Hand-over after the visit to the assembly plant

The plant runs its own robots and pays for its own repairs. It needs a two-jaw pneumatic parallel gripper with independent jaws, for housings that sit off centre in their fixtures. Closing must not drag the part to the middle. We expect to sell 500 a year. Other lines want coupled jaws later, ideally in the same housing.

**What it must do**
- Total stroke 50.8 mm, half on each jaw.
- Grip 222 N per jaw at 7 bar, 40 mm out from the gripper's centre line. Some fingers are 150 mm long; there 120 N will do.
- Carry parts up to 4 kg, half on each jaw.
- Survive, at rest and on one jaw, 445 N along the finger, at the face that carries it, or 19.5 N·m from a grip force far out on it.
- Run into either end of its travel at full air pressure, all day, without metal striking metal.
- Report open and closed for each jaw, with our drop-in magnetoresistive switches (dovetail 6 mm wide at the floor, 3.2 mm deep, 76° sides).

**What it must fit**
- Robot plate: four M5 screws on 38 x 15 mm and two 5 mm pins 38 mm apart, the 38 mm along the stroke.
- Their fingers: four M5 screws, 15 mm apart along the finger and 38 mm across it, and two 4 mm pins 36 mm apart along it.
- Air: dry, filtered, 3 to 7 bar, through 4 mm tube. Some stations will feed it through the robot plate, which we can drill to suit.
- Room: 165 mm long closed, 220 mm open, 60 mm square, and 95 mm high over the air fittings.
- Mass: 1.4 kg without fingers.

**Where it works**
Inside a robot guard, with no coolant or chips, at 5 to 70 °C beside a curing oven. Their fitters want to change seals with hand tools.

**Cost**
Aim for 350 euros to build.

## Design

### What the long finger does to the grip

The grip acts beside the drive, so it also tilts the jaw in its guides. With finger reach a, guide bearings L apart and friction 0.15, the drive must give F x (1 + 0.3a/L). The loss grows with the finger's length. Bearing spacing therefore matters as much as piston size.

The 4 kg part weighs 39 N. With 0.2 friction at the pads, each jaw needs 39 / (2 x 0.2) = 98 N to hold it, so the 120 N asked for at 150 mm holds it at rest, with only 1.2 times the need.

### Two jaws that ignore each other

One piston driving both jaws through a rack would centre the part, which the brief forbids. Each jaw gets its own double-acting piston. Two cylinders side by side, with 25 mm bores and 3 mm walls, take 59 of the 60 mm allowed and leave no width beside them for guides. Both pistons therefore share one through bore. Air between them opens the jaws, and air on the two rod sides closes them. The rods push the jaws directly.

Closing is the weaker direction, because the rod takes area. A 25 mm bore and an 8 mm rod give 0.7 x π/4 x (25² − 8²) = 308 N. I allow 35 N for seal drag, which leaves 273 N. A 24 mm bore would leave 246 N, and only 207 N at a 40 mm finger, so it fails.

### Guides that use the whole body

If each jaw had only its half of the body, two 15.9 mm bushings would sit 23.8 mm apart, and the grip at 40 mm would fall to 181 N. So each jaw's two shafts run through the whole body, in bushings with centres 63.5 mm apart. The result is 273 / (1 + 0.3 x 40/63.5) = 230 N, and 160 N at 150 mm. The shafts are 140 mm long and stay in both bushings over the full stroke, so these figures hold at both ends.

Ball bushings would waste less force, but eight of them cost several times as much as eight oil-impregnated bronze ones. The cost aim decides for bronze.

Each jaw holds one front shaft and the diagonally opposite rear one. The other jaw's pair enters its 10.5 mm clearance bores. The front shafts lie 27 mm apart, with a pocket between them where a pinion can later mesh with racks cut in them. For now a cover closes it. The rear shafts lie 36 mm apart. At 27 mm their bushing seats would cut into the robot screws' threads.

The worst bending comes from 445 N with the jaw open. The load then acts 59.6 mm beyond the bushing. It lies 2.25 mm off the middle of the two 9.48 mm shafts, so one of them takes 237 N: 237 x 59.6 / 83.6 mm³ = 169 MPa. That is about half the yield of even the unhardened core of 420 stainless. The 19.5 N·m case gives 117 MPa, and the full grip at 150 mm, 160 x 0.15 = 24 N·m, gives 144 MPa.

A push toward the robot plate moves the jaw by an estimated 0.6 mm. Its rear face therefore stands 0.9 mm off the plate.

### Letting shafts and rod agree

Shafts and piston rod are three parallel members on one jaw, and they would bind if all were fixed rigidly. The rod's flatted end therefore sits with side play in a slot. It is screwed fast with the jaw closed, after the shafts have found their line. On the piston, a split PTFE band takes what side load remains, and the aluminium lands stand 0.2 mm off the bore.

### Air without a seal crossing an edge

One M5 port leads straight down between the pistons. The other meets a 3.3 mm gallery along the body, which feeds both rod sides. It opens into the 27 mm cap seats, outside the 25 mm sealing bore, so the piston seals never pass a hole. A second pair of ports in the mounting face serves stations that feed air through the plate. These are plugged when the tubes are used.

### Soft ends

A nitrile washer of 90 Shore A in each jaw meets the cylinder cap when closed. Another in each cap meets the piston when open. I estimate 0.3 to 0.4 mm of squeeze at 7 bar. The open stop has 1.2 mm before the piston head reaches the cap, and the closed one has 0.7 mm a side before the two pistons meet.

### Telling the switches where the jaws are

Each piston carries a 22 x 15 x 3 mm ring magnet, and two switch slots run along the port face. The steel shafts draw off part of the field, so the end plate screws beside the slots are non-magnetic stainless. The magnet is an H grade for the heat. It is bonded with 0.5 mm of soft silicone, because the aluminium hub grows as it warms and the ring is brittle.

### Cut from bar, and the same on both sides

At 500 a year a die-cast body would have to repay its tool and would still need every bore, seat and thread machined. Body, end plates and jaws are milled from square 6061-T6 bar. Steel jaws would add about 0.6 kg and break the mass limit. Pistons, caps and the pinion cover are turned from 6061-T6, the gallery plugs from brass, the rods from 303 stainless, and the shafts from 420, then hardened and ground. The left side is the right side turned half a turn, so the two share every piece.

Bushings, O-rings, wear bands, magnets, screws, the retaining ring and two meter-out flow controls for 4 mm tube are bought. There are no cables in the gripper. The switch leads leave through the slots' open tops, since the end plates close the ends.

### Building it and opening it again

The ports in the mounting face are plugged first. The bushings are pressed in on a mandrel that sizes them, and the gallery is plugged. Pistons with their rods go in from each end, then the loaded caps, then the end plates with four screws each. The jaws follow with their shafts fitted, then the rod screws, the pinion cover with its ring, and the flow controls.

For new seals, the gripper is first emptied, since venting would drop a held part. A fitter shuts off the air and vents the closing line by hand, since air trapped there would throw the cap out. The fitter then removes the finger and the rod screw, draws out the jaw with its shafts, and undoes four screws. Cap and piston then pull out.

### Check against the brief

- **Stroke and independent jaws:** met, 25.4 mm each. The fixture must hold the part against the jaw that touches first, which pushes with up to 230 N at 40 mm, until the other arrives. Whether the plant's fixtures can do so is still to be asked.
- **Grip:** met by calculation at 150 mm, 160 N against 120 N. Not yet shown at 40 mm: the sum gives 230 N against 222 N, and the margin of only 8 N rests on assumed seal drag and friction. Both are to be tested before release, and if they use up that margin, the bore must grow.
- **4 kg part:** met by calculation at 7 bar, with 1.6 times the needed grip at 150 mm. That leaves about 0.6 g for the robot's acceleration. Missed at 3 bar, where the grip even at 40 mm is 97 / 1.19 = 82 N. Fingers of 150 mm need about 4.6 bar to hold the part at rest. Friction alone is thus too weak for low air or a hard robot stop, and the fingers must carry the part on lips beneath it. Room for the lips in the fixtures, and the acceleration the jaws then stand at 3 bar, have to be worked out.
- **Static loads:** met by calculation, 169 MPa in the shafts at full opening. To be proved by a load test.
- **End stops:** no metal contact by estimate. Cushion life, and the squeeze with heavy fingers, are to be tested.
- **Switching:** slots fit, 6 mm wide at the floor and 3.2 mm deep, with 76° sides. With a jaw open its magnet stands 1.5 mm from the slots' closed ends, so the switches' reach there is to be tested. The field margin is thin and is to be tested hot.
- **Robot plate, fingers and both air feeds:** met. The body has four M5 threads on 38 x 15 mm and 5 mm pin holes 38 mm apart, each jaw four M5 on 15 x 38 mm and 4 mm pin holes 36 mm apart. Two M5 ports take the tubes' flow controls, and two in the mounting face have O-ring seats.
- **3 bar:** 0.3 x 441 − 35 = 97 N for closing. Free running is to be tested.
- **Size:** met, 147.8 mm closed, 198.6 mm open (under 1 mm more as the cushions give), 54 mm square, 83.1 mm over the fittings. Room for the check valve is still to be checked.
- **Mass:** met, 1.26 kg with flow controls. That leaves 0.14 kg for the check valve, if the gripper carries it.
- **5 to 70 °C:** seals and magnet suit it. The bond is to be tested. Many flow controls, check valves and switches are rated only to 60 °C. The flow controls are therefore a type for 70 °C. For the check valve and the switches, such types must still be chosen.
- **Seal change with hand tools:** met. Worn bushings need a press and the sizing mandrel.
- **Coupled version:** pocket and shaft positions provided. The pinion and racks are not yet designed.
- **Cost:** not costed, so the 350 euros aimed at are not shown. Pieces and assembly have to be priced before release. Bronze bushings, bar stock and shared pieces keep the cost down.

I accept two weak spots. Long fingers lose grip to friction. The shafts have no wipers, so the gripper must stay away from coolant and chips.

I do not accept a third: no spring holds the part if the air fails, so a safe hold without air is missed. A pilot-operated check valve must trap the air in the closing line, close to the gripper and for both air feeds, with a hand vent for the fitters. Its type and its place for each feed have to be worked out, and how long it holds a part is to be tested.

The model that follows has neither the check valve nor fingers with lips. Both keep a part from falling, so the gripper is not released without them.

design.py (build123d, millimetres) builds the pieces and their assembly, and ends with product, the parts list, where each made piece names the folder of its shop programs. Its other words: bodies: what moves as one, the first standing still; joins: how the copies of a body hold; joints: a tree, each at 0 in the pose drawn; flexible: thin and springy; stops: copies that meet at the end of a range; order: each copy with the way it comes from, and how far; show: about six seconds of the product at work; stands: false if it is held, hung or bolted down; mounted: what a wall, door or bench holds; yearly: how many are made in a year; spec: the ratings, loads, sizes and flows of such a product; drives: what moves each axis; tools: tool points with their payload.

FILE: design.py
"""Wide-body pneumatic parallel gripper, 50.8 mm stroke, independent jaws.

X is the stroke, the ports face up and the pinion cover faces -Y. The left side
is the right side turned half a turn about Y, so both sides share every piece.
"""

from collections import namedtuple
from math import hypot, pi, radians, tan

from build123d import *


# ---- Shop standards
PITCH = {3: 0.5, 4: 0.7, 5: 0.8}  # ISO coarse threads
DRILL_POINT = 140
LEAD = 0.3  # lead-in at bores and spigots
EDGE = 0.25  # break round the end faces
SCREW = 5
SCREW_CLEAR = 5.5

# ---- Envelope
SIDE = 54
CORNER = 3.6
BODY_L = 76.2
PLATE_T = 8.5
PLATE_BLEND = 2
JAW_GAP = 1.9
JAW_T = 25.4
JAW_SIDE = 53.4
JAW_RELIEF = 0.6  # off the +Y face: 0.9 to the plate that the body is bolted to, of which the full load takes 0.6
JAW_CORNER = 3.5
STROKE = 25.4
BODY_END = BODY_L / 2
PLATE_END = BODY_END + PLATE_T
JAW_X = PLATE_END + JAW_GAP

# ---- Guides
GUIDE_Y = 18
FRONT_Z = 13.5  # either side of the pinion pocket
REAR_Z = 18  # either side of the mounting holes
OWN_SHAFTS = [(-GUIDE_Y, -FRONT_Z), (GUIDE_Y, REAR_Z)]  # (y, z) of the right jaw's pair
OTHER_SHAFTS = [(y, -z) for y, z in OWN_SHAFTS]
GUIDES = OWN_SHAFTS + OTHER_SHAFTS
BUSH_BORE = 9.565  # as sold: a 3/8 inch bushing is made oversize for its press fit
BUSH_CLOSE_IN = 0.04  # in its seat, onto the mandrel that presses it in
GUIDE_D = BUSH_BORE - BUSH_CLOSE_IN
SHAFT_D = GUIDE_D - 0.045  # running fit
SHAFT_SOCKET = 9.5  # H7 in the jaw, close enough that the set screws keep the shafts' pitch
SHAFT_L = 140  # with the jaw open its free end still fills the far end plate's hole
SHAFT_CHAMFER = 0.6
SHAFT_THREAD = 12
SHAFT_FLAT_DEPTH, SHAFT_FLAT_L = 0.8, 6.5  # under the set screw, which stays below the jaw's relieved face
SHAFT_CLEAR = 10.5
BUSH_SEAT = 12.7  # 1/2 inch H7
BUSH_PRESS = 0.065  # interference
BUSH_L, BUSH_FLANGE_D, BUSH_FLANGE_T = 15.9, 15.9, 1.6
FLANGE_POCKET_D, FLANGE_POCKET_DEPTH = 16.3, 1.9  # no flange holds the end plate off the body
OIL_D, OIL_X = 1, 28.4  # feed the porous bushings

# ---- Cylinder
BORE = 25  # H7, honed to Ra 0.4
BORE_LEAD, SEAL_LEAD_ANGLE = 0.7, 30  # passes the piston seal
ROD_D = 8
ROD_GROUND = ROD_D - 0.02  # f7; it also centres the piston
PISTON_X = 0.7  # inner face with the jaw closed
PISTON_D = BORE - 0.4  # the lands never touch the bore
PISTON_LAND, PISTON_HUB_L, PISTON_PILOT_L = 0.8, 3.2, 2.3
PISTON_CORD, PISTON_SEAL_ID = 2, 21
PISTON_GROOVE_D, PISTON_GROOVE_W = 21.6, 2.5  # 15 % squeeze
BAND_W, BAND_T, BAND_GAP = 2.5, 1.5, 1  # wear band: takes the side load when the guides bend
BAND_GROOVE_D, BAND_GROOVE_W = BORE - 3.1, BAND_W + 0.1  # ISO 10766
BAND_Z = 2 * PISTON_LAND + PISTON_GROOVE_W  # where its groove starts
PISTON_HEAD_L = BAND_Z + BAND_GROOVE_W + PISTON_LAND
PISTON_L = PISTON_HEAD_L + PISTON_HUB_L
MAGNET_D, MAGNET_ID, MAGNET_T = 22, 15, 3  # works the switches past the steel shafts; set back, so that only the hub meets the cushion
MAGNET_BOND = 0.5  # soft, oil-resistant silicone adhesive: it gives as the warm hub grows in the brittle ring
HUB_D = MAGNET_ID - 2 * MAGNET_BOND
HUB_STEP_D, HUB_STEP_L = MAGNET_ID - 0.2, 0.6  # centres the magnet while the adhesive cures
HUB_STEP_LEAD = (HUB_STEP_D - HUB_D) / 2
SEAL_CORD, CAP_SEAL_ID = 1.5, 24  # rod and cap O-rings
CAP_SEAT_D, CAP_SEAT_DEPTH, CAP_SEAT_LEAD = 27, 4.7, 0.6  # H7; wider than the piston seal, which passes the air notches untouched
CAP_SPIGOT_D, CAP_SPIGOT_L = CAP_SEAT_D - 0.05, 3.3
CAP_GROOVE_D, CAP_GROOVE_W, CAP_LAND = 24.6, 1.9, 0.8  # radial seal, 20 % squeeze
CAP_GROOVE_Z = CAP_LAND - CAP_SPIGOT_L  # where the groove starts
CAP_HOLLOW_D, CAP_HOLLOW_DEPTH = MAGNET_D + 0.6, MAGNET_T + 0.3  # takes the magnet with the jaw open, and is too deep for it to strike
CAP_FLANGE_D, CAP_POCKET_DEPTH = 28.6, 3
CAP_PLAY = 0.2  # under the flange, so that the end plate always seats on the body; the air holds the cap outward
CAP_POCKET_D = 29
RELIEF_D = 8  # takes away the thin web where the cap's pocket meets a front flange's
RELIEFS = [tuple(v * CAP_POCKET_D / 2 / hypot(y, z) for v in (y, z)) for y, z in GUIDES if y < 0]
CAP_PILOT = 16  # bore in the end plate
CAP_NOSE_D = CAP_PILOT - 0.1  # slip fit
CAP_BORE = 8.3  # clear of the rod: the shafts do the guiding
ROD_GROOVE_D, ROD_GROOVE_W = 10.5, 2  # 16 % squeeze
ROD_GROOVES = [2.6, 5.5]  # from the body's end; the outer ring wipes the rod for the inner one
CUSHION_D, CUSHION_ID, CUSHION_T = 15, 10, 3  # 90 Shore A; gives 0.3 to 0.4 under the piston's force and bulges inward
CUSHION_SEAT = CUSHION_D - 0.4  # grips the cushion
ROD_X = PISTON_X + PISTON_L - PISTON_PILOT_L
CUSHION_X = PISTON_X + PISTON_L + STROKE  # where the piston lands
CAP_RECESS = CUSHION_X + CUSHION_T - (BODY_END - CAP_SPIGOT_L)
JAW_RECESS = CUSHION_T - JAW_GAP
ROD_SLOT_L, ROD_SLOT_W, ROD_SLOT_DEPTH = 10, 6.4, 5.1  # lets the rod find its line before it is screwed fast
ROD_L = JAW_X + ROD_SLOT_DEPTH - ROD_X
ROD_END_D, ROD_END_L = 7.2, 5  # thinner than the fitted rod seals' bore of 7.5, so that the flats pass them untouched
ROD_FLATS, ROD_FLATS_L = 6, 4.5
ROD_LEAD_L = 1.1  # 20 degree cone that opens the rod seals
ROD_RELIEF_D, ROD_RELIEF_W, STUD_CHAMFER = 3.8, 1.5, 0.6
ROD_STUD_L = PISTON_L - PISTON_PILOT_L - LEAD  # ends inside the piston
ROD_SCREW, ROD_THREAD = 4, 10

# ---- Air
PORT = 5  # M5 pneumatic port
PORT_THREAD, PORT_DRILLED = 5.5, 8
OPEN_PORT = (0, -1.5)  # (x, y) on the port face
CLOSE_PORT = (12, 2.5)
FEED_D = 2
FEED_DEPTH = 16
GALLERY = (4, 17.2)  # (y, z), joins both rod sides; over 2 of wall to the opening port
GALLERY_D = 3.3
PLUG_SEAT, PLUG_SEAT_DEPTH = 4.2, 3.2  # at each end of the gallery; the end plate keeps the plug in
PLUG_D, PLUG_L, PLUG_LAND, PLUG_LEAD = PLUG_SEAT - 0.05, 3, 0.8, 0.2
PLUG_CORD, PLUG_SEAL_ID = 1, 2.5
PLUG_GROOVE_D, PLUG_GROOVE_W = 2.6, 1.4  # 20 % squeeze
MANIFOLD_OPEN, MANIFOLD_CLOSE = (0, 0), (32.8, 7)  # (x, z) on the mounting face
MANIFOLD_PORTS = [MANIFOLD_OPEN, MANIFOLD_CLOSE]
MANIFOLD_THREAD = 7
MANIFOLD_CLOSE_DRILLED = 13  # stops short of the cylinder, and a notch meets it
NOTCH_D, NOTCH_W, NOTCH_THROW = 12.7, 1.6, 11.2  # Woodruff No. 204, on the floor of the cap's seat, where no seal passes
GALLERY_NOTCH, MANIFOLD_NOTCH = [tuple(v * NOTCH_THROW / hypot(*to) for v in to) for to in (GALLERY, (SIDE / 2 - MANIFOLD_CLOSE_DRILLED, MANIFOLD_CLOSE[1]))]
NOTCHES = {-1: [GALLERY_NOTCH], 1: [GALLERY_NOTCH, MANIFOLD_NOTCH]}  # (y, z) at each end
MANIFOLD_SEAT_D, MANIFOLD_SEAT_DEPTH = 8.5, 0.8  # for an O-ring 6.5 x 1
PORT_PLUG_L = 5

# ---- Body faces
SLOT_Y = 8.8
SLOT_W, SLOT_DEPTH, SLOT_ANGLE = 6, 3.2, 76
SLOT_MOUTH = SLOT_W - 2 * SLOT_DEPTH / tan(radians(SLOT_ANGLE))
MOUNT_X, MOUNT_Z, MOUNT_THREAD = 19, 7.5, 10  # four M5 to the robot
MOUNT_DOWEL, MOUNT_DOWEL_DEPTH = 5, 7  # H7 for ISO 2338 pins
PLATE_SCREW_R = 22
PLATE_SCREWS = [(PLATE_SCREW_R, 0), (0, PLATE_SCREW_R), (-PLATE_SCREW_R, 0), (0, -PLATE_SCREW_R)]
PLATE_SCREW_L, PLATE_THREAD = 12, 10.5
HEAD_NOTCH_W, HEAD_NOTCH_DEPTH = 9, 5.4

# ---- Pinion pocket, empty on the non-synchronous gripper
COVER_BORE = 31.75
COVER_FACE = 2  # below the body's face
COVER_T, COVER_PLAY = 1.7, 0.1
COVER_SEAT = COVER_FACE + COVER_PLAY + COVER_T
COVER_D = COVER_BORE - 0.15  # slip fit
COVER_BOSS_D, COVER_BOSS_H, COVER_HOLE = 15.4, 1.7, 4.2
COVER_HUB_D, COVER_HUB_L = 15, 6
COVER_HOLE_DEPTH = 7  # blind: keeps dirt from the pocket and the front shafts
POCKET_D, POCKET_DEPTH = 24, 12.5
RING_GROOVE_D, RING_GROOVE_W = 33.2, 1.1
RING_ID, RING_T, RING_GAP, RING_TURN = 27.6, 1, 36, -46
RING_TIP_H, RING_TIP_ARC = 0.4, 10  # its ends turn inward, for the pliers

# ---- Jaw
SOCKET_DEPTH = 19.5
SHAFT_SCREW_L, SHAFT_SCREW_HEAD, SINK_D = 16, 11.2, 11.3  # ISO 10642 M5
SET_SCREW, SET_SCREW_L, SET_SCREW_X = 4, 4, 16
ROD_SCREW_L, ROD_SCREW_CLEAR, ROD_SCREW_SEAT, ROD_SCREW_BORE = 16, 4.5, 13.1, 8
FINGER_Y, FINGER_Z = 7.5, 19  # four M5 for a finger
FINGER_BORE, FINGER_BORE_DEPTH = 8, 13  # for M4 screws through the jaw
FINGER_DOWEL, FINGER_DOWEL_Y, FINGER_DOWEL_DEPTH = 4, 18, 8  # H7 for ISO 2338 pins
FLAG, FLAG_X, FLAG_THREAD = 3, 13.3, 6  # takes an inductive sensor's flag
MARK_Y, MARK_DEPTH = 3.6, 0.25  # V groove that tells the jaw's sides apart

# ---- Flow control, heights above the port face and lengths from its axis
WASHER_D, WASHER_T = 8, 0.6
WASHER_SQUEEZE = 0.14
BANJO_D, BANJO_TOP = 8.6, 14.6
STEM_D, STUD_L, STEM_BORE = 6, 4, 2.4
COLLAR_T, HEX_AF, HEX_TOP = 0.8, 7, 20
NUT_AF, NUT_T = 6.5, 3.9
HEX_ROUND = 1.11  # across the turned corners, as a share of the flats
NEEDLE, NEEDLE_L, NEEDLE_TAPER = 3, 10, 2.5  # tip
NEEDLE_THREAD = 7  # in the stem
KNOB_D, KNOB_H, KNOB_SLOT, KNOB_RIBS = 6.2, 4.2, 0.7, 18
TUBE, TUBE_Z = 4, 10.4
NECK_D, SOCKET_D, SLEEVE_D = 6.6, 10.2, 7.8
NECK_BLEND, SOCKET_CHAMFER = 0.6, 1.1
SOCKET_START, SOCKET_END, SLEEVE_END = 5.5, 16.3, 17.7
RELEASE_D, RELEASE_T, RELEASE_END, RELEASE_STEM_D, RELEASE_L = 9.9, 1.2, 20.1, 5.6, 6
BARB_D, BARB_L = 6.3, 1  # keeps the release ring in its socket
Valve = namedtuple("Valve", "port banjo stem nut knob knob_z")  # its port, how each part is turned, and the needle's setting
VALVES = [Valve(OPEN_PORT, banjo=180, stem=0, nut=30, knob=35, knob_z=24.2), Valve(CLOSE_PORT, banjo=-36, stem=30, nut=10, knob=0, knob_z=24.9)]

DOWN = (Align.CENTER, Align.CENTER, Align.MAX)
UP = (Align.CENTER, Align.CENTER, Align.MIN)


# ---- Features, cut at the current locations
def point_length(d):
    return d / 2 / tan(radians(DRILL_POINT / 2))


def tap_drill(size):
    return size - PITCH[size]


def drilled_depth(size, thread):
    """A blind thread's pilot runs three pitches past it."""
    return thread + 3 * PITCH[size]


def drilled_hole(d, depth):
    Cylinder(d / 2, depth, align=DOWN, mode=Mode.SUBTRACT)
    with Locations((0, 0, -depth)):
        Cone(0, d / 2, point_length(d), align=DOWN, mode=Mode.SUBTRACT)


def lead_in(d, size=LEAD):
    Cone(d / 2, d / 2 + size, size, align=DOWN, mode=Mode.SUBTRACT)


def seal_lead_in(d, length):
    Cone(d / 2, d / 2 + length * tan(radians(SEAL_LEAD_ANGLE)), length, align=DOWN, mode=Mode.SUBTRACT)


def bored_hole(d, depth, lead=LEAD):
    Cylinder(d / 2, depth, align=DOWN, mode=Mode.SUBTRACT)
    if lead:
        lead_in(d, lead)


def tapped_hole(size, thread, drilled=None, lead=LEAD):
    drilled_hole(tap_drill(size), drilled or drilled_depth(size, thread))
    bored_hole(size, thread, lead)


def dowel_hole(d, depth):
    drilled_hole(d - 0.2, depth + 1)
    bored_hole(d, depth)


def outside_groove(root, start, width):
    """Round a turned piece, from height start upward."""
    with BuildSketch(Plane.XZ) as groove:
        with Locations((root / 2, start)):
            Rectangle(root, width, align=Align.MIN)
    revolve(groove.sketch, axis=Axis.Z, mode=Mode.SUBTRACT)


def on_end(x, way, spots=((0, 0),)):
    """Places (y, z) on a face square to X that looks along way."""
    return Locations(*[Plane((x, y, z), x_dir=(0, 1, 0), z_dir=(way, 0, 0)).location for y, z in spots])


def on_side(y, way, spots=((0, 0),)):
    """Places (x, z) on a face square to Y."""
    return Locations(*[Plane((x, y, z), x_dir=(1, 0, 0), z_dir=(0, way, 0)).location for x, z in spots])


def on_top(z, way, spots=((0, 0),)):
    """Places (x, y) on a face square to Z."""
    return Locations(*[Plane((x, y, z), x_dir=(1, 0, 0), z_dir=(0, 0, way)).location for x, y in spots])


def four(a, b):
    return [(a, b), (-a, b), (-a, -b), (a, -b)]


def section(side, corner, blend=0):
    """The chamfered square that body, end plates and jaws share."""
    with BuildSketch(Plane.YZ) as outline:
        Rectangle(side, side)
        chamfer(outline.vertices(), corner)
        if blend:
            fillet(outline.vertices(), blend)
    return outline.sketch


def end_edges(part):
    faces = part.faces().sort_by(Axis.X)
    return faces[0].edges() + faces[-1].edges()


def rim(part, d, z):
    """The round edge of diameter d at height z on a turned piece."""
    return [e for e in part.edges().filter_by(GeomType.CIRCLE) if abs(e.radius - d / 2) < 1e-4 and abs(e.arc_center.Z - z) < 1e-4]


# ---- Made pieces
def make_body():
    """Origin in the middle of the cylinder."""
    half = SIDE / 2
    with BuildPart() as body:
        extrude(section(SIDE, CORNER), BODY_END, both=True)
        chamfer(end_edges(body), EDGE)

        # Cylinder, cap seats, guide bores and the gallery between the rod sides
        with on_end(BODY_END, 1):
            bored_hole(BORE, BODY_L, lead=0)
        with on_end(BODY_END, 1, GUIDES):
            bored_hole(BUSH_SEAT, BODY_L, lead=0)
        with on_end(BODY_END, 1, [GALLERY]):
            bored_hole(GALLERY_D, BODY_L, lead=0)
        for way in (-1, 1):
            with on_end(way * BODY_END, way):
                bored_hole(CAP_SEAT_D, CAP_SEAT_DEPTH, lead=0)
                seal_lead_in(CAP_SEAT_D, CAP_SEAT_LEAD)
                with Locations((0, 0, -CAP_SEAT_DEPTH)):
                    seal_lead_in(BORE, BORE_LEAD)
            with on_end(way * BODY_END, way, GUIDES):
                lead_in(BUSH_SEAT)
            with on_end(way * BODY_END, way, [GALLERY]):
                bored_hole(PLUG_SEAT, PLUG_SEAT_DEPTH)
            with on_end(way * BODY_END, way, PLATE_SCREWS):
                tapped_hole(SCREW, PLATE_THREAD)
            with on_end(way * (BODY_END - CAP_SEAT_DEPTH), way, NOTCHES[way]):
                Cylinder(NOTCH_D / 2, NOTCH_W, align=UP, mode=Mode.SUBTRACT)

        # Port face: sensor slots and the two ports
        with BuildSketch(Plane.YZ):
            with Locations((-SLOT_Y, half), (SLOT_Y, half)):
                Trapezoid(SLOT_W, SLOT_DEPTH, SLOT_ANGLE, align=(Align.CENTER, Align.MAX))
        extrude(amount=BODY_END, both=True, mode=Mode.SUBTRACT)
        with on_top(half, 1, [OPEN_PORT]):
            tapped_hole(PORT, PORT_THREAD, PORT_DRILLED)
            drilled_hole(FEED_D, FEED_DEPTH)
        with on_top(half, 1, [CLOSE_PORT]):
            tapped_hole(PORT, PORT_THREAD, half - GALLERY[1])

        # An oil hole to each bushing
        for y, z in GUIDES:
            way = 1 if z > 0 else -1
            with on_top(way * half, way, [(-OIL_X, y), (OIL_X, y)]):
                bored_hole(OIL_D, half - abs(z), lead=0)

        # Mounting face: threads, dowel holes and manifold ports
        with on_side(half, 1, four(MOUNT_X, MOUNT_Z)):
            tapped_hole(SCREW, MOUNT_THREAD)
        with on_side(half, 1, [(-MOUNT_X, 0), (MOUNT_X, 0)]):
            dowel_hole(MOUNT_DOWEL, MOUNT_DOWEL_DEPTH)
        with on_side(half, 1, MANIFOLD_PORTS):
            bored_hole(MANIFOLD_SEAT_D, MANIFOLD_SEAT_DEPTH, lead=0)
        with on_side(half, 1, [MANIFOLD_OPEN]):
            tapped_hole(PORT, MANIFOLD_THREAD)
            drilled_hole(FEED_D, FEED_DEPTH)
        with on_side(half, 1, [MANIFOLD_CLOSE]):
            tapped_hole(PORT, MANIFOLD_THREAD, MANIFOLD_CLOSE_DRILLED)

        # Cover face: pinion pocket, cover seat and ring groove
        with on_side(-half, -1):
            bored_hole(POCKET_D, POCKET_DEPTH, lead=0)
            bored_hole(COVER_BORE, COVER_SEAT, lead=EDGE)
            with Locations((0, 0, RING_GROOVE_W - COVER_FACE)):
                bored_hole(RING_GROOVE_D, RING_GROOVE_W, lead=0)
    return body.part


def make_end_plate():
    """Origin on the cylinder's axis, in the face that lies on the body."""
    with BuildPart() as plate:
        extrude(section(SIDE, CORNER, PLATE_BLEND), PLATE_T)
        chamfer(end_edges(plate), EDGE)

        # Pockets that trap the cylinder cap and the bushing flanges
        with on_end(0, -1):
            bored_hole(CAP_POCKET_D, CAP_POCKET_DEPTH, lead=EDGE)
            with Locations((0, 0, -CAP_POCKET_DEPTH)):
                bored_hole(CAP_PILOT, PLATE_T)
        with on_end(0, -1, GUIDES):
            bored_hole(FLANGE_POCKET_D, FLANGE_POCKET_DEPTH, lead=EDGE)
        with on_end(0, -1, RELIEFS):
            bored_hole(RELIEF_D, FLANGE_POCKET_DEPTH, lead=0)
        with on_end(PLATE_T, 1, GUIDES):
            bored_hole(SHAFT_CLEAR, PLATE_T)

        # Screw heads lie in notches that are open to the edge
        with on_end(PLATE_T, 1, PLATE_SCREWS):
            bored_hole(SCREW_CLEAR, PLATE_T, lead=0)
        with BuildSketch(Plane.YZ.offset(PLATE_T)):
            with PolarLocations(SIDE / 2, len(PLATE_SCREWS)):
                SlotCenterToCenter(SIDE - 2 * PLATE_SCREW_R, HEAD_NOTCH_W)
        extrude(amount=-HEAD_NOTCH_DEPTH, mode=Mode.SUBTRACT)
    return plate.part


def make_jaw():
    """Origin on the cylinder's axis, in the inner face."""
    half = JAW_SIDE / 2
    with BuildPart() as jaw:
        extrude(section(JAW_SIDE, JAW_CORNER), JAW_T)
        chamfer(end_edges(jaw), EDGE)

        # Sockets for its own shafts, clearance for the other jaw's
        with on_end(0, -1, OWN_SHAFTS):
            bored_hole(SHAFT_SOCKET, SOCKET_DEPTH)
        with on_end(JAW_T, 1, OWN_SHAFTS):
            bored_hole(SCREW_CLEAR, JAW_T, lead=(SINK_D - SCREW_CLEAR) / 2)
        with on_end(0, -1, OTHER_SHAFTS):
            bored_hole(SHAFT_CLEAR, JAW_T)
        with on_end(JAW_T, 1, OTHER_SHAFTS):
            lead_in(SHAFT_CLEAR)

        # A set screw beside each socket
        for y, z in OWN_SHAFTS:
            way = 1 if y > 0 else -1
            with on_side(way * half, way, [(SET_SCREW_X, z)]):
                bored_hole(SET_SCREW, half - GUIDE_Y, lead=0)

        # Cushion recess, rod slot and rod screw
        with on_end(0, -1):
            bored_hole(CUSHION_SEAT, JAW_RECESS)
        with BuildSketch(Plane.YZ):
            SlotOverall(ROD_SLOT_L, ROD_SLOT_W)
        extrude(amount=ROD_SLOT_DEPTH, mode=Mode.SUBTRACT)
        chamfer(jaw.faces().filter_by(Axis.X).filter_by_position(Axis.X, JAW_RECESS - EDGE, JAW_RECESS + EDGE)[0].inner_wires()[0].edges(), LEAD)
        with on_end(JAW_T, 1):
            bored_hole(ROD_SCREW_CLEAR, JAW_T, lead=0)
            bored_hole(ROD_SCREW_BORE, JAW_T - ROD_SCREW_SEAT)

        # Finger mounting
        with on_end(JAW_T, 1, four(FINGER_Y, FINGER_Z)):
            bored_hole(SCREW, JAW_T)
        with on_end(0, -1, four(FINGER_Y, FINGER_Z)):
            bored_hole(FINGER_BORE, FINGER_BORE_DEPTH)
        with on_end(JAW_T, 1, [(-FINGER_DOWEL_Y, 0), (FINGER_DOWEL_Y, 0)]):
            dowel_hole(FINGER_DOWEL, FINGER_DOWEL_DEPTH)

        # Flag thread and side mark
        with on_top(half, 1, [(FLAG_X, 0)]):
            tapped_hole(FLAG, FLAG_THREAD, lead=0)
        with BuildSketch(Plane.YZ):
            with Locations((MARK_Y, half)):
                RegularPolygon(MARK_DEPTH, 4)
        extrude(amount=JAW_T, mode=Mode.SUBTRACT)

        # Relief toward the mounting plate
        with on_side(half, 1, [(JAW_T / 2, 0)]):
            Box(JAW_T, JAW_SIDE, JAW_RELIEF, align=DOWN, mode=Mode.SUBTRACT)
    return jaw.part


def make_guide_shaft():
    """Along -Z from the tapped end; the flat looks along +Y."""
    with BuildPart() as shaft:
        Cylinder(SHAFT_D / 2, SHAFT_L, align=DOWN)
        chamfer(shaft.edges().filter_by(GeomType.CIRCLE), SHAFT_CHAMFER)
        tapped_hole(SCREW, SHAFT_THREAD)
        with Locations((0, SHAFT_D / 2, 0)):
            Box(SHAFT_D, 2 * SHAFT_FLAT_DEPTH, SHAFT_FLAT_L, align=DOWN, mode=Mode.SUBTRACT)
    return shaft.part


def make_piston_rod():
    """Along +Z from the piston's shoulder; the M5 stud points to -Z."""
    with BuildPart() as rod:
        Cylinder(ROD_GROUND / 2, ROD_L - ROD_END_L - ROD_LEAD_L, align=UP)
        with Locations((0, 0, ROD_L - ROD_END_L)):
            Cone(ROD_GROUND / 2, ROD_END_D / 2, ROD_LEAD_L, align=DOWN)
            Cylinder(ROD_END_D / 2, ROD_END_L, align=UP)
        chamfer(rim(rod, ROD_GROUND, 0) + rim(rod, ROD_END_D, ROD_L), LEAD)
        with Locations((0, 0, ROD_L)):
            tapped_hole(ROD_SCREW, ROD_THREAD)
        Cylinder(ROD_RELIEF_D / 2, ROD_RELIEF_W, align=DOWN)
        with Locations((0, 0, -ROD_RELIEF_W)):
            Cylinder(SCREW / 2, ROD_STUD_L - ROD_RELIEF_W, align=DOWN)
        chamfer(rim(rod, SCREW, -ROD_STUD_L), STUD_CHAMFER)
        with Locations(*[(0, way * (ROD_FLATS + ROD_D) / 2, ROD_L) for way in (-1, 1)]):
            Box(ROD_D, ROD_D, ROD_FLATS_L, align=DOWN, mode=Mode.SUBTRACT)
    return rod.part


def make_piston():
    """Along +Z from the face that looks at the other piston."""
    with BuildPart() as piston:
        Cylinder(PISTON_D / 2, PISTON_HEAD_L, align=UP)
        Cylinder(HUB_D / 2, PISTON_L, align=UP)
        with Locations((0, 0, PISTON_HEAD_L + HUB_STEP_L)):
            Cylinder(HUB_STEP_D / 2, HUB_STEP_L, align=DOWN)
            Cone(HUB_STEP_D / 2, HUB_D / 2, HUB_STEP_LEAD, align=UP)
        chamfer(rim(piston, PISTON_D, 0) + rim(piston, PISTON_D, PISTON_HEAD_L) + rim(piston, HUB_D, PISTON_L), LEAD)
        outside_groove(PISTON_GROOVE_D, PISTON_LAND, PISTON_GROOVE_W)
        outside_groove(BAND_GROOVE_D, BAND_Z, BAND_GROOVE_W)
        with Locations((0, 0, PISTON_L)):
            bored_hole(ROD_D, PISTON_PILOT_L)
            with Locations((0, 0, -PISTON_PILOT_L)):
                bored_hole(SCREW, PISTON_L - PISTON_PILOT_L)
    return piston.part


def make_cylinder_cap():
    """Origin in the plane of the body's end; the spigot points to -Z, into its seat."""
    with BuildPart() as cap:
        with Locations((0, 0, CAP_PLAY)):
            Cylinder(CAP_SPIGOT_D / 2, CAP_SPIGOT_L + CAP_PLAY, align=DOWN)
            Cylinder(CAP_FLANGE_D / 2, CAP_POCKET_DEPTH - CAP_PLAY, align=UP)
        Cylinder(CAP_NOSE_D / 2, PLATE_T, align=UP)
        chamfer(rim(cap, CAP_SPIGOT_D, -CAP_SPIGOT_L) + rim(cap, CAP_FLANGE_D, CAP_POCKET_DEPTH) + rim(cap, CAP_NOSE_D, PLATE_T), LEAD)
        outside_groove(CAP_GROOVE_D, CAP_GROOVE_Z, CAP_GROOVE_W)
        with on_top(-CAP_SPIGOT_L, -1):
            bored_hole(CAP_HOLLOW_D, CAP_HOLLOW_DEPTH)
            with Locations((0, 0, -CAP_HOLLOW_DEPTH)):
                bored_hole(CUSHION_SEAT, CAP_RECESS - CAP_HOLLOW_DEPTH)
            with Locations((0, 0, -CAP_RECESS)):
                bored_hole(CAP_BORE, CAP_SPIGOT_L + PLATE_T)
        with Locations(*[(0, 0, z) for z in ROD_GROOVES]):
            Cylinder(ROD_GROOVE_D / 2, ROD_GROOVE_W, align=UP, mode=Mode.SUBTRACT)
        with Locations((0, 0, PLATE_T)):
            lead_in(CAP_BORE)
    return cap.part


def make_pinion_cover():
    """Origin in the face that lies on its seat; the boss points to +Z."""
    top = COVER_T + COVER_BOSS_H
    with BuildPart() as cover:
        Cylinder(COVER_D / 2, COVER_T, align=UP)
        Cylinder(COVER_BOSS_D / 2, top, align=UP)
        Cylinder(COVER_HUB_D / 2, COVER_HUB_L, align=DOWN)
        chamfer(rim(cover, COVER_D, 0) + rim(cover, COVER_BOSS_D, top) + rim(cover, COVER_HUB_D, -COVER_HUB_L), LEAD)
        with Locations((0, 0, top)):
            drilled_hole(COVER_HOLE, COVER_HOLE_DEPTH)
            lead_in(COVER_HOLE, EDGE)
    return cover.part


def make_gallery_plug():
    """Along -Z from the face that lies on the end plate."""
    with BuildPart() as plug:
        Cylinder(PLUG_D / 2, PLUG_L, align=DOWN)
        chamfer(rim(plug, PLUG_D, -PLUG_L), PLUG_LEAD)
        outside_groove(PLUG_GROOVE_D, -PLUG_LAND - PLUG_GROOVE_W, PLUG_GROOVE_W)
    return plug.part


def washer(d, bore, thickness):
    with BuildPart() as ring:
        Cylinder(d / 2, thickness, align=UP)
        Hole(bore / 2)
    return ring.part


def make_cushion():
    return washer(CUSHION_D, CUSHION_ID, CUSHION_T)


# ---- Bought pieces
def make_bushing():
    """With its bore as pressed in. Origin under the flange; the sleeve points to -Z."""
    d, sleeve = BUSH_SEAT + BUSH_PRESS, BUSH_L - BUSH_FLANGE_T
    with BuildPart() as bush:
        Cylinder(d / 2, sleeve, align=DOWN)
        Cylinder(BUSH_FLANGE_D / 2, BUSH_FLANGE_T, align=UP)
        Hole(GUIDE_D / 2)
        chamfer(rim(bush, d, -sleeve) + rim(bush, GUIDE_D, -sleeve) + rim(bush, GUIDE_D, BUSH_FLANGE_T), LEAD)
    return bush.part


def make_magnet():
    return washer(MAGNET_D, MAGNET_ID, MAGNET_T)


def make_wear_band():
    """Split, so that it opens over the piston's land."""
    with BuildPart() as band:
        Cylinder(BAND_GROOVE_D / 2 + BAND_T, BAND_W)
        Hole(BAND_GROOVE_D / 2)
        Box(BORE, BAND_GAP, 2 * BAND_W, align=(Align.MIN, Align.CENTER, Align.CENTER), mode=Mode.SUBTRACT)
    return band.part


def make_o_ring(bore, cord):
    with BuildPart() as ring:
        Torus((bore + cord) / 2, cord / 2)
    return ring.part


def make_retaining_ring():
    """The gap lies on +X."""
    with BuildPart() as ring:
        with BuildSketch(Plane.XZ.rotated((0, 0, RING_GAP / 2))):
            with Locations((RING_ID / 2, 0)):
                Rectangle((RING_GROOVE_D - RING_ID) / 2, RING_T, align=Align.MIN)
        revolve(axis=Axis.Z, revolution_arc=360 - RING_GAP)
        for start in (RING_GAP / 2, -RING_GAP / 2 - RING_TIP_ARC):
            with BuildSketch(Plane.XZ.rotated((0, 0, start))):
                with Locations((RING_ID / 2 - RING_TIP_H, 0)):
                    Rectangle(2 * RING_TIP_H, RING_T, align=Align.MIN)
            revolve(axis=Axis.Z, revolution_arc=RING_TIP_ARC)
    return ring.part


def hex_socket(top, key, depth):
    with BuildSketch(Plane.XY.offset(top)) as socket:
        RegularPolygon(key / 2, 6, major_radius=False)
    return extrude(socket.sketch, -depth, mode=Mode.SUBTRACT)


def make_cap_screw(size, length):
    """ISO 4762."""
    head_d, key = {4: (7, 3), 5: (8.5, 4)}[size]
    with BuildPart() as screw:
        Cylinder(head_d / 2, size, align=UP)
        Cylinder(size / 2, length, align=DOWN)
        chamfer(rim(screw, head_d, size), 0.4)
        chamfer(rim(screw, size, -length), 0.12 * size)
        hex_socket(size, key, 0.55 * size)
    return screw.part


def make_countersunk_screw(length):
    """ISO 10642 M5."""
    head_d, key = SHAFT_SCREW_HEAD, 3
    with BuildPart() as screw:
        Cone(SCREW / 2, head_d / 2, (head_d - SCREW) / 2, align=DOWN)
        Cylinder(SCREW / 2, length, align=DOWN)
        chamfer(rim(screw, SCREW, -length), 0.5)
        hex_socket(0, key, 2.2)
    return screw.part


def make_set_screw(size, length):
    """ISO 4026."""
    with BuildPart() as screw:
        Cylinder(size / 2, length, align=DOWN)
        chamfer(rim(screw, size, -length), 0.12 * size)
        hex_socket(0, size / 2, 0.39 * length)
    return screw.part


def make_valve_washer():
    return washer(WASHER_D, PORT, WASHER_T + WASHER_SQUEEZE)


def chamfered_hexagon(flats, height):
    with BuildPart() as blank:
        Cylinder(HEX_ROUND * flats / 2, height, align=UP)
        chamfer(blank.edges().filter_by(GeomType.CIRCLE), 0.07 * flats)
        with BuildSketch():
            RegularPolygon(flats / 2, 6, major_radius=False)
        extrude(amount=height, mode=Mode.INTERSECT)
    return blank.part


def make_valve_stem():
    """The flow control's hollow bolt, with its M5 stud below z = 0."""
    hexagon = chamfered_hexagon(HEX_AF, HEX_TOP - BANJO_TOP - COLLAR_T)
    with BuildPart() as stem:
        with Locations((0, 0, WASHER_T)):
            Cylinder(PORT / 2, STUD_L + WASHER_T, align=DOWN)
            Cylinder(STEM_D / 2, BANJO_TOP - WASHER_T, align=UP)
        with Locations((0, 0, BANJO_TOP)):
            Cylinder(WASHER_D / 2, COLLAR_T, align=UP)
        with Locations((0, 0, BANJO_TOP + COLLAR_T)):
            add(hexagon)
        Hole(STEM_BORE / 2)
        with Locations((0, 0, HEX_TOP)):
            bored_hole(NEEDLE, NEEDLE_THREAD, lead=0)
        with Locations((0, 0, TUBE_Z)):
            for turn in ((0, 90, 0), (90, 0, 0)):
                Cylinder(STEM_BORE / 2, STEM_D, rotation=turn, mode=Mode.SUBTRACT)
    return stem.part


def make_valve_banjo():
    """Swivels on the stem; the push-in socket points to +X."""
    with BuildPart() as banjo:
        with Locations((0, 0, WASHER_T)):
            Cylinder(BANJO_D / 2, BANJO_TOP - WASHER_T, align=UP)
        with on_end(0, 1, [(0, TUBE_Z)]):
            Cylinder(NECK_D / 2, SOCKET_END, align=UP)
        fillet([e for e in banjo.edges() if e.geom_type not in (GeomType.LINE, GeomType.CIRCLE)], NECK_BLEND)
        chamfer(rim(banjo, BANJO_D, WASHER_T) + rim(banjo, BANJO_D, BANJO_TOP), LEAD)
        with on_end(SOCKET_START, 1, [(0, TUBE_Z)]):
            Cylinder(SOCKET_D / 2, SOCKET_END - SOCKET_START, align=UP)
        chamfer([e for e in banjo.edges().filter_by(GeomType.CIRCLE) if abs(e.radius - SOCKET_D / 2) < 1e-4], SOCKET_CHAMFER)
        with on_end(SLEEVE_END, 1, [(0, TUBE_Z)]):
            Cylinder(SLEEVE_D / 2, RELEASE_L, align=DOWN)
        Hole(STEM_D / 2)
        with Locations((0, 0, TUBE_Z)):
            Cylinder(SLEEVE_D / 2 - LEAD, TUBE, mode=Mode.SUBTRACT)  # ring room round the stem
        with on_end(RELEASE_END, 1, [(0, TUBE_Z)]):
            bored_hole(RELEASE_STEM_D, RELEASE_L, lead=0)
            bored_hole(TUBE, RELEASE_END - SOCKET_START, lead=0)
            bored_hole(NEEDLE, RELEASE_END, lead=0)
            with Locations((0, 0, BARB_L - RELEASE_L)):
                bored_hole(BARB_D, 2 * BARB_L, lead=0)
    return banjo.part


def make_release_ring():
    """Along -Z from its outer face."""
    with BuildPart() as ring:
        Cylinder(RELEASE_D / 2, RELEASE_T, align=DOWN)
        chamfer(rim(ring, RELEASE_D, 0), LEAD)
        Cylinder(RELEASE_STEM_D / 2, RELEASE_L, align=DOWN)
        with Locations((0, 0, -RELEASE_L)):
            Cone(RELEASE_STEM_D / 2, BARB_D / 2, BARB_L, align=UP)
        bored_hole(TUBE, RELEASE_L)
        with PolarLocations(0.38 * RELEASE_D, 8):
            bored_hole(1, LEAD, lead=0)
    return ring.part


def make_lock_nut():
    hexagon = chamfered_hexagon(NUT_AF, NUT_T)
    with BuildPart() as nut:
        add(hexagon)
        Hole(NEEDLE / 2)
    return nut.part


def make_needle():
    """Along -Z from the underside of its knob."""
    with BuildPart() as needle:
        Cylinder(NEEDLE / 2, NEEDLE_L, align=DOWN)
        Cylinder(NEEDLE / 2, KNOB_H / 2, align=UP)
        with Locations((0, 0, -NEEDLE_L)):
            Cone(LEAD, STEM_BORE / 2, NEEDLE_TAPER, align=DOWN)
    return needle.part


def make_knob():
    with BuildPart() as knob:
        Cylinder(KNOB_D / 2, KNOB_H, align=UP)
        chamfer(rim(knob, KNOB_D, KNOB_H), 0.9)
        chamfer(rim(knob, KNOB_D, 0), LEAD)
        with PolarLocations(KNOB_D / 2 + 0.1, KNOB_RIBS):
            Cylinder(0.25, KNOB_H, align=UP, mode=Mode.SUBTRACT)
        with Locations((0, 0, KNOB_H)):
            Box(KNOB_D, KNOB_SLOT, KNOB_SLOT, align=DOWN, mode=Mode.SUBTRACT)
        Cylinder(NEEDLE / 2, KNOB_H / 2, align=UP, mode=Mode.SUBTRACT)
    return knob.part


# ---- Places
AXIS_Z = SIDE / 2
MIDDLE = Location((0, 0, AXIS_Z))
SIDES = [MIDDLE * Rot(0, 180, 0), MIDDLE]  # left, right


def outward(x, spots=((0, 0),)):
    """On both sides, the places (y, z) at x, with the piece's Z looking away from the body."""
    return [side * Pos(x, y, z) * Rot(0, 90, 0) for side in SIDES for y, z in spots]


def facing(y):
    """Turns a piece's Z toward the nearer of the two Y faces."""
    return Rot(-90 if y > 0 else 90, 0, 0)


def on_port(port, turn, height=0):
    return Pos(*port, SIDE + height) * Rot(0, 0, turn)

if __name__ == "__main__":
    end_plate, jaw, shaft, bushing = make_end_plate(), make_jaw(), make_guide_shaft(), make_bushing()
    piston, rod, cap, cushion, magnet, band = make_piston(), make_piston_rod(), make_cylinder_cap(), make_cushion(), make_magnet(), make_wear_band()
    piston_seal, rod_seal, cap_seal = make_o_ring(PISTON_SEAL_ID, PISTON_CORD), make_o_ring(ROD_D, SEAL_CORD), make_o_ring(CAP_SEAL_ID, SEAL_CORD)
    plate_screw, rod_screw, shaft_screw = make_cap_screw(SCREW, PLATE_SCREW_L), make_cap_screw(ROD_SCREW, ROD_SCREW_L), make_countersunk_screw(SHAFT_SCREW_L)
    set_screw, port_plug = make_set_screw(SET_SCREW, SET_SCREW_L), make_set_screw(PORT, PORT_PLUG_L)
    gallery_plug, plug_seal = make_gallery_plug(), make_o_ring(PLUG_SEAL_ID, PLUG_CORD)
    gallery_ends = [MIDDLE * Pos(way * BODY_END, *GALLERY) * Rot(0, way * 90, 0) for way in (-1, 1)]
    valve_washer, stem, banjo, release = make_valve_washer(), make_valve_stem(), make_valve_banjo(), make_release_ring()
    lock_nut, needle, knob = make_lock_nut(), make_needle(), make_knob()
    set_screw_top = SHAFT_D / 2 - SHAFT_FLAT_DEPTH + SET_SCREW_L
    shaft_places = [side * Pos(JAW_X + SOCKET_DEPTH, y, z) * Rot(0, 90, 0) * Rot(0, 0, 0 if y > 0 else 180) for side in SIDES for y, z in OWN_SHAFTS]
    set_screw_places = [side * Pos(JAW_X + SET_SCREW_X, y, z) * facing(y) * Pos(0, 0, set_screw_top) for side in SIDES for y, z in OWN_SHAFTS]
    cover_face = MIDDLE * Pos(0, -SIDE / 2, 0) * facing(-1)

    assembly = Compound(children=[
        MIDDLE * make_body(),  # Body-1
        *[place * bushing for place in outward(BODY_END, GUIDES)],  # Bushing
        *[place * gallery_plug for place in gallery_ends],  # Gallery plug
        *[place * Pos(0, 0, -PLUG_LAND - PLUG_GROOVE_W / 2) * plug_seal for place in gallery_ends],  # Plug seal
        *[MIDDLE * Pos(x, SIDE / 2 - MANIFOLD_SEAT_DEPTH, z) * facing(1) * port_plug for x, z in MANIFOLD_PORTS],  # Port plug
        *[place * piston for place in outward(PISTON_X)],  # Piston
        *[place * piston_seal for place in outward(PISTON_X + PISTON_LAND + PISTON_GROOVE_W / 2)],  # Piston seal
        *[place * band for place in outward(PISTON_X + BAND_Z + BAND_GROOVE_W / 2)],  # Wear band
        *[place * magnet for place in outward(PISTON_X + PISTON_HEAD_L)],  # Magnet
        *[place * Rot(0, 0, 90) * rod for place in outward(ROD_X)],  # Piston rod
        *[place * cap_seal for place in outward(BODY_END + CAP_GROOVE_Z + CAP_GROOVE_W / 2)],  # Cap seal
        *[place * cap for place in outward(BODY_END)],  # Cylinder cap
        *[place * Pos(0, 0, z + ROD_GROOVE_W / 2) * rod_seal for place in outward(BODY_END) for z in ROD_GROOVES],  # Rod seal
        *[place * cushion for place in outward(CUSHION_X) + outward(PLATE_END)],  # Cushion
        *[side * Pos(BODY_END, 0, 0) * end_plate for side in SIDES],  # End plate
        *[place * plate_screw for place in outward(PLATE_END - HEAD_NOTCH_DEPTH, PLATE_SCREWS)],  # Plate screw
        *[side * Pos(JAW_X, 0, 0) * jaw for side in SIDES],  # Jaw
        *[place * shaft for place in shaft_places],  # Guide shaft
        *[place * shaft_screw for place in outward(JAW_X + JAW_T - (SINK_D - SHAFT_SCREW_HEAD) / 2, OWN_SHAFTS)],  # Shaft screw
        *[place * set_screw for place in set_screw_places],  # Set screw
        *[place * rod_screw for place in outward(JAW_X + ROD_SCREW_SEAT)],  # Rod screw
        cover_face * Pos(0, 0, -COVER_SEAT) * make_pinion_cover(),  # Pinion cover-1
        cover_face * Pos(0, 0, -COVER_FACE) * Rot(0, 0, RING_TURN) * make_retaining_ring(),  # Retaining ring-1
        *[on_port(v.port, 0, -WASHER_SQUEEZE / 2) * valve_washer for v in VALVES],  # Flow control washer
        *[on_port(v.port, v.banjo) * banjo for v in VALVES],  # Flow control banjo
        *[on_port(v.port, v.banjo, TUBE_Z) * Pos(RELEASE_END, 0, 0) * Rot(0, 90, 0) * release for v in VALVES],  # Flow control release ring
        *[on_port(v.port, v.stem) * stem for v in VALVES],  # Flow control stem
        *[on_port(v.port, v.nut, HEX_TOP) * lock_nut for v in VALVES],  # Flow control lock nut
        *[on_port(v.port, v.knob, v.knob_z) * needle for v in VALVES],  # Flow control needle
        *[on_port(v.port, v.knob, v.knob_z) * knob for v in VALVES],  # Flow control knob
    ])


def copies(name, *numbers):
    return [f"{name}-{n}" for n in numbers]


def of_side(name, n, each):
    """The copies on side n (1 left, 2 right), where a side has so many."""
    return copies(name, *range((n - 1) * each + 1, n * each + 1))


def thread(male, start, end, size=SCREW):
    return {"male": male, "d": size, "pitch": PITCH[size], "from": [0, 0, start], "to": [0, 0, end]}


def moving(n):
    return [*(f"{name}-{n}" for name in ("Jaw", "Piston", "Piston seal", "Wear band", "Magnet", "Piston rod", "Rod screw")), f"Cushion-{n + 2}",
            *of_side("Guide shaft", n, 2), *of_side("Shaft screw", n, 2), *of_side("Set screw", n, 2)]


def cylinder_steps(n, way):
    out, back = [way, 0, 0], [-way, 0, 0]
    return [
        {"put": of_side("Bushing", n, 4), "from": out, "travel": 20},  # each is pressed in on a shouldered 3/8 inch mandrel, which sizes its bore
        {"group": f"plug {n}", "steps": [
            {"put": [f"Gallery plug-{n}"]},
            {"put": [f"Plug seal-{n}"], "from": back, "travel": 5}]},
        {"put": [f"@plug {n}"], "from": out, "travel": 10},
        {"group": f"piston {n}", "steps": [
            {"put": [f"Piston-{n}"]},
            {"put": [f"Magnet-{n}"], "from": out, "travel": 10},  # north toward the rod on both pistons; the silicone is wiped flush with the magnet
            {"put": [f"Piston rod-{n}"], "from": out, "travel": 15},
            {"put": [f"Wear band-{n}"], "from": out, "travel": 55},
            {"put": [f"Piston seal-{n}"], "from": back, "travel": 10}]},
        {"put": [f"@piston {n}"], "from": out, "travel": 45},
        {"group": f"cap {n}", "steps": [
            {"put": [f"Cylinder cap-{n}"]},
            {"put": [f"Cap seal-{n}"], "from": back, "travel": 10},
            {"put": [f"Rod seal-{2 * n - 1}"], "from": back, "travel": 10},
            {"put": [f"Rod seal-{2 * n}"], "from": out, "travel": 10},
            {"put": [f"Cushion-{n}"], "from": back, "travel": 10}]},
        {"put": [f"@cap {n}"], "from": out, "travel": 25},
        {"put": [f"End plate-{n}"], "from": out, "travel": 25},
        {"put": of_side("Plate screw", n, 4), "from": out, "travel": 20}]


def jaw_steps(n, way):
    out, back = [way, 0, 0], [-way, 0, 0]
    return [
        {"group": f"jaw {n}", "steps": [
            {"put": [f"Jaw-{n}"]},
            {"put": [f"Cushion-{n + 2}"], "from": back, "travel": 10},
            {"put": of_side("Guide shaft", n, 2), "from": back, "travel": 25},
            {"put": [f"Set screw-{2 * n - 1}"], "from": [0, -1, 0], "travel": 10},
            {"put": [f"Set screw-{2 * n}"], "from": [0, 1, 0], "travel": 10},
            {"put": of_side("Shaft screw", n, 2), "from": out, "travel": 20}]},
        {"put": [f"@jaw {n}"], "from": out, "travel": SHAFT_L + 10},
        {"put": [f"Rod screw-{n}"], "from": out, "travel": 32}]  # 2 N m, with the jaw closed, so that the rod takes its line from the shafts


def tube_mouth(valve):
    """A point just inside a flow control's push-in socket."""
    return list((on_port(valve.port, valve.banjo, TUBE_Z) * Pos(RELEASE_END - RELEASE_T, 0, 0)).position)


JAWS = [(1, -1, "left jaw"), (2, 1, "right jaw")]
ALUMINIUM = "aluminium 6061-T6"
FLOW_CONTROL = "one-way flow control valve, meter-out, M5 banjo for 4 mm tube, 10 bar, rated to 70 C"
VALVE_PARTS = ["washer", "banjo", "release ring", "stem", "lock nut", "needle", "knob"]
BAR = 7
GRIP = 222  # N a jaw at 7 bar, with short fingers: to 45 mm from the axis
SEAL_DRAG = 35  # N, one piston seal and two rod seals
CLOSING = round(BAR / 10 * pi / 4 * (BORE**2 - ROD_D**2)) - SEAL_DRAG  # 273 N; opening gives 309
# The bushings' friction leaves 234 N at 35 mm from the axis, 193 N at 88 and 160 N at 150.
FINGER_REACH = 88  # where the full grip makes the static limit of 19.5 N m

product = {
    "name": "Wide-body pneumatic parallel gripper, 50.8 mm stroke, non-synchronous",
    "yearly": 500,
    "pieces": {
        "Body": {"folder": "body", "material": ALUMINIUM, "finish": "#cfd1cb anodised aluminium"},
        "End plate": {"folder": "end_plate", "material": ALUMINIUM, "finish": "#d6d9d0 anodised aluminium"},
        "Jaw": {"folder": "jaw", "material": ALUMINIUM, "finish": "#d6d5b6 anodised aluminium"},
        "Guide shaft": {"folder": "guide_shaft", "material": "stainless steel 420", "finish": "stainless steel"},
        "Piston rod": {"folder": "piston_rod", "material": "stainless steel 303", "finish": "stainless steel", "threads": [thread(True, -ROD_RELIEF_W, -ROD_STUD_L)]},
        "Piston": {"folder": "piston", "material": ALUMINIUM, "finish": "anodised aluminium", "threads": [thread(False, 0, PISTON_L)]},
        "Cylinder cap": {"folder": "cylinder_cap", "material": ALUMINIUM, "finish": "anodised aluminium"},
        "Pinion cover": {"folder": "pinion_cover", "material": ALUMINIUM, "finish": "#d9dbd0 anodised aluminium"},
        "Gallery plug": {"folder": "gallery_plug", "material": "brass C360", "finish": "brass"},
        "Cushion": {"folder": "cushion", "material": "rubber NBR", "finish": "black rubber"},
        "Bushing": {"bought": f"oil-impregnated bronze flanged bushing 3/8 x 1/2 x 5/8 inch, SAE 841, bore {BUSH_BORE} before pressing", "material": "sintered bronze", "finish": "bronze", "grams": 6},
        "Wear band": {"bought": "split piston guide ring, carbon-filled PTFE, ISO 10766, 25 x 21.9 x 2.5", "material": "PTFE", "finish": "dark grey plastic", "grams": 0.6, "flexible": True},
        "Magnet": {"bought": f"NdFeB ring magnet {MAGNET_D} x {MAGNET_ID} x {MAGNET_T}, N48H, axially magnetised", "material": "NdFeB", "finish": "nickel", "grams": 4.6},
        "Piston seal": {"bought": "ORING 21x2", "material": "rubber NBR"},
        "Rod seal": {"bought": "ORING 8x1.5", "material": "rubber NBR"},
        "Cap seal": {"bought": "ORING 24x1.5", "material": "rubber NBR"},
        "Plug seal": {"bought": "ORING 2.5x1", "material": "rubber NBR"},
        "Plate screw": {"bought": "ISO4762 M5x12", "material": "stainless steel 304", "finish": "blackened steel"},  # A2-70, black oxide: not magnetic, since they lie beside the sensor slots
        "Rod screw": {"bought": "ISO4762 M4x16", "finish": "blackened steel"},
        "Shaft screw": {"bought": "ISO10642 M5x16", "finish": "blackened steel"},
        "Set screw": {"bought": "ISO4026 M4x4", "finish": "blackened steel"},
        "Port plug": {"bought": "ISO4026 M5x5", "finish": "blackened steel"},
        "Retaining ring": {"bought": "internal retaining ring, constant section, for a 1-1/4 inch bore", "material": "spring steel", "finish": "blackened steel", "grams": 2, "flexible": True},
        "Flow control washer": {"bought": FLOW_CONTROL, "material": "rubber NBR", "finish": "black rubber", "grams": 0.1},
        "Flow control banjo": {"bought": FLOW_CONTROL, "material": "zinc", "finish": "#9a9c88 metal", "grams": 6.5},
        "Flow control release ring": {"bought": FLOW_CONTROL, "material": "acetal (POM)", "finish": "#2f9fd8 plastic", "grams": 0.2},
        "Flow control stem": {"bought": FLOW_CONTROL, "material": "brass C360", "finish": "#a39a7e metal", "grams": 4.3, "threads": [thread(True, 0, -STUD_L, PORT), thread(False, HEX_TOP, HEX_TOP - NEEDLE_THREAD, NEEDLE)]},
        "Flow control lock nut": {"bought": FLOW_CONTROL, "material": "brass C360", "finish": "chrome", "grams": 0.9, "threads": [thread(False, 0, NUT_T, NEEDLE)]},
        "Flow control needle": {"bought": FLOW_CONTROL, "material": "brass C360", "finish": "nickel", "grams": 0.8, "threads": [thread(True, 0, -NEEDLE_L, NEEDLE)]},
        "Flow control knob": {"bought": FLOW_CONTROL, "material": ALUMINIUM, "finish": "#2a52b8 anodised aluminium", "grams": 0.3},
    },
    "bodies": {"frame": ["Body-1"], **{name: moving(n) for n, _, name in JAWS}},
    "joins": [
        *[[bush, "Body-1", "press"] for bush in copies("Bushing", *range(1, 9))],
        *[[f"Magnet-{n}", f"Piston-{n}", "glue"] for n in (1, 2)],
        *[[f"Cushion-{n}", f"Cylinder cap-{n}", "press"] for n in (1, 2)],
        *[[f"Cushion-{n + 2}", f"Jaw-{n}", "press"] for n in (1, 2)],
        # These threads hold by themselves; the glue is anaerobic locker, which also seals the piston and the port plugs
        *[[f"Piston rod-{n}", f"Piston-{n}", "glue"] for n in (1, 2)],
        *[[f"Port plug-{n}", "Body-1", "glue"] for n in (1, 2)],
        *[[f"Rod screw-{n}", f"Piston rod-{n}", "glue"] for n in (1, 2)],
        *[[f"Shaft screw-{n}", f"Guide shaft-{n}", "glue"] for n in range(1, 5)],
        *[[screw, f"Jaw-{n}", "glue"] for n in (1, 2) for screw in of_side("Set screw", n, 2)],
        *[[screw, "Body-1", "glue"] for screw in copies("Plate screw", *range(1, 9))],
        ["Retaining ring-1", "Body-1", "snap"],
        *[[f"Flow control knob-{n}", f"Flow control needle-{n}", "press"] for n in (1, 2)],
        *[[f"Flow control release ring-{n}", f"Flow control banjo-{n}", "snap"] for n in (1, 2)],
    ],
    "joints": [{"name": name, "type": "slide", "on": "frame", "moves": name, "at": [way * JAW_X, 0, AXIS_Z], "axis": [way, 0, 0], "range": [0, STROKE]} for _, way, name in JAWS],
    # The stops are where the cushions touch; under air each jaw goes 0.3 to 0.4 further into them
    "stops": [
        *[{"joint": name, "at": 0, "between": [f"Cushion-{n + 2}", f"Cylinder cap-{n}"]} for n, _, name in JAWS],
        *[{"joint": name, "at": STROKE, "between": [f"Piston-{n}", f"Cushion-{n}"]} for n, _, name in JAWS],
    ],
    # Supply: air at 3 to 7 bar from an outside 4/2 valve, 47 cm3 a cycle; the tubes end at the two flow controls.
    # The middle one feeds the room between the pistons, the other the gallery to both rod sides. Nothing is electric.
    # Both pistons share one valve, so a jaw only lags when a part holds it; the drives are listed apart
    # The gaps behind the jaws close with the full force: the gripper works inside the robot's guard.
    "drives": [{"joint": name, "by": ["Body-1", f"Piston-{n}"], "rated": GRIP, "peak": CLOSING, "speed": 170} for n, _, name in JAWS],
    "tools": [{"on": f"Jaw-{n}", "at": [way * (JAW_X + JAW_T), 0, AXIS_Z], "payload_kg": 2} for n, way, _ in JAWS],
    "order": [
        {"put": ["Body-1"]},
        {"put": copies("Port plug", 1, 2), "from": [0, 1, 0], "travel": 10},
        *[step for n, way, _ in JAWS for step in cylinder_steps(n, way)],
        *[step for n, way, _ in JAWS for step in jaw_steps(n, way)],
        {"put": ["Pinion cover-1"], "from": [0, -1, 0], "travel": 15},
        {"put": ["Retaining ring-1"], "from": [0, -1, 0], "travel": 10},
        *[{"put": [f"Flow control {part}-{n}" for part in VALVE_PARTS], "from": [0, 0, 1], "travel": 40} for n in (1, 2)],
    ],  # then cycled at 3 and 7 bar, and each port tried for leaks to the outside and to the other
    "show": [
        {"move": {"left jaw": STROKE, "right jaw": STROKE}, "seconds": 1},
        {"move": {"left jaw": 0, "right jaw": 0}, "seconds": 1},
        {"move": {"left jaw": STROKE, "right jaw": STROKE}, "seconds": 1},
        {"move": {"left jaw": 16, "right jaw": 16}, "seconds": 0.5},
        {"move": {"right jaw": 4}, "seconds": 0.7},
        {"move": {"left jaw": STROKE, "right jaw": STROKE}, "seconds": 0.9},
        {"move": {"left jaw": 0, "right jaw": 0}, "seconds": 0.9},
    ],
    "stands": False,
    "mounted": ["Body-1"],
    "spec": {
        "grams": 1263,
        "size": [2 * (JAW_X + JAW_T), SIDE, None],
        "mates": [["Body-1", "M5"], ["Jaw-1", "M5"], ["Jaw-2", "M5"]],
        "work": [{"drive": name, "by": "fluid", "out": name, "travel": STROKE, "newtons": GRIP, "rated": CLOSING} for _, _, name in JAWS],
        "loads": [
            {"in": "Body-1", "bar": BAR},
            *[{"on": f"Jaw-{n}", "newtons": GRIP, "way": [way, 0, 0], "at": [way * (JAW_X + JAW_T), -FINGER_REACH, AXIS_Z]} for n, way, _ in JAWS],
            *[{"on": f"Jaw-{n}", "newtons": 445, "way": [0, -1, 0], "at": [way * (JAW_X + JAW_T), 0, AXIS_Z]} for n, way, _ in JAWS],
        ],
        "flows": [
            {"of": "air", "bar": BAR, "in": tube_mouth(VALVES[0]), "out": [0, 0, AXIS_Z], "bore": 1.5},
            *[{"of": "air", "bar": BAR, "in": tube_mouth(VALVES[1]), "out": [way * BODY_END / 2, 0, AXIS_Z + (BORE + ROD_D) / 4], "bore": 1.5} for way in (-1, 1)],
        ],
    },
}
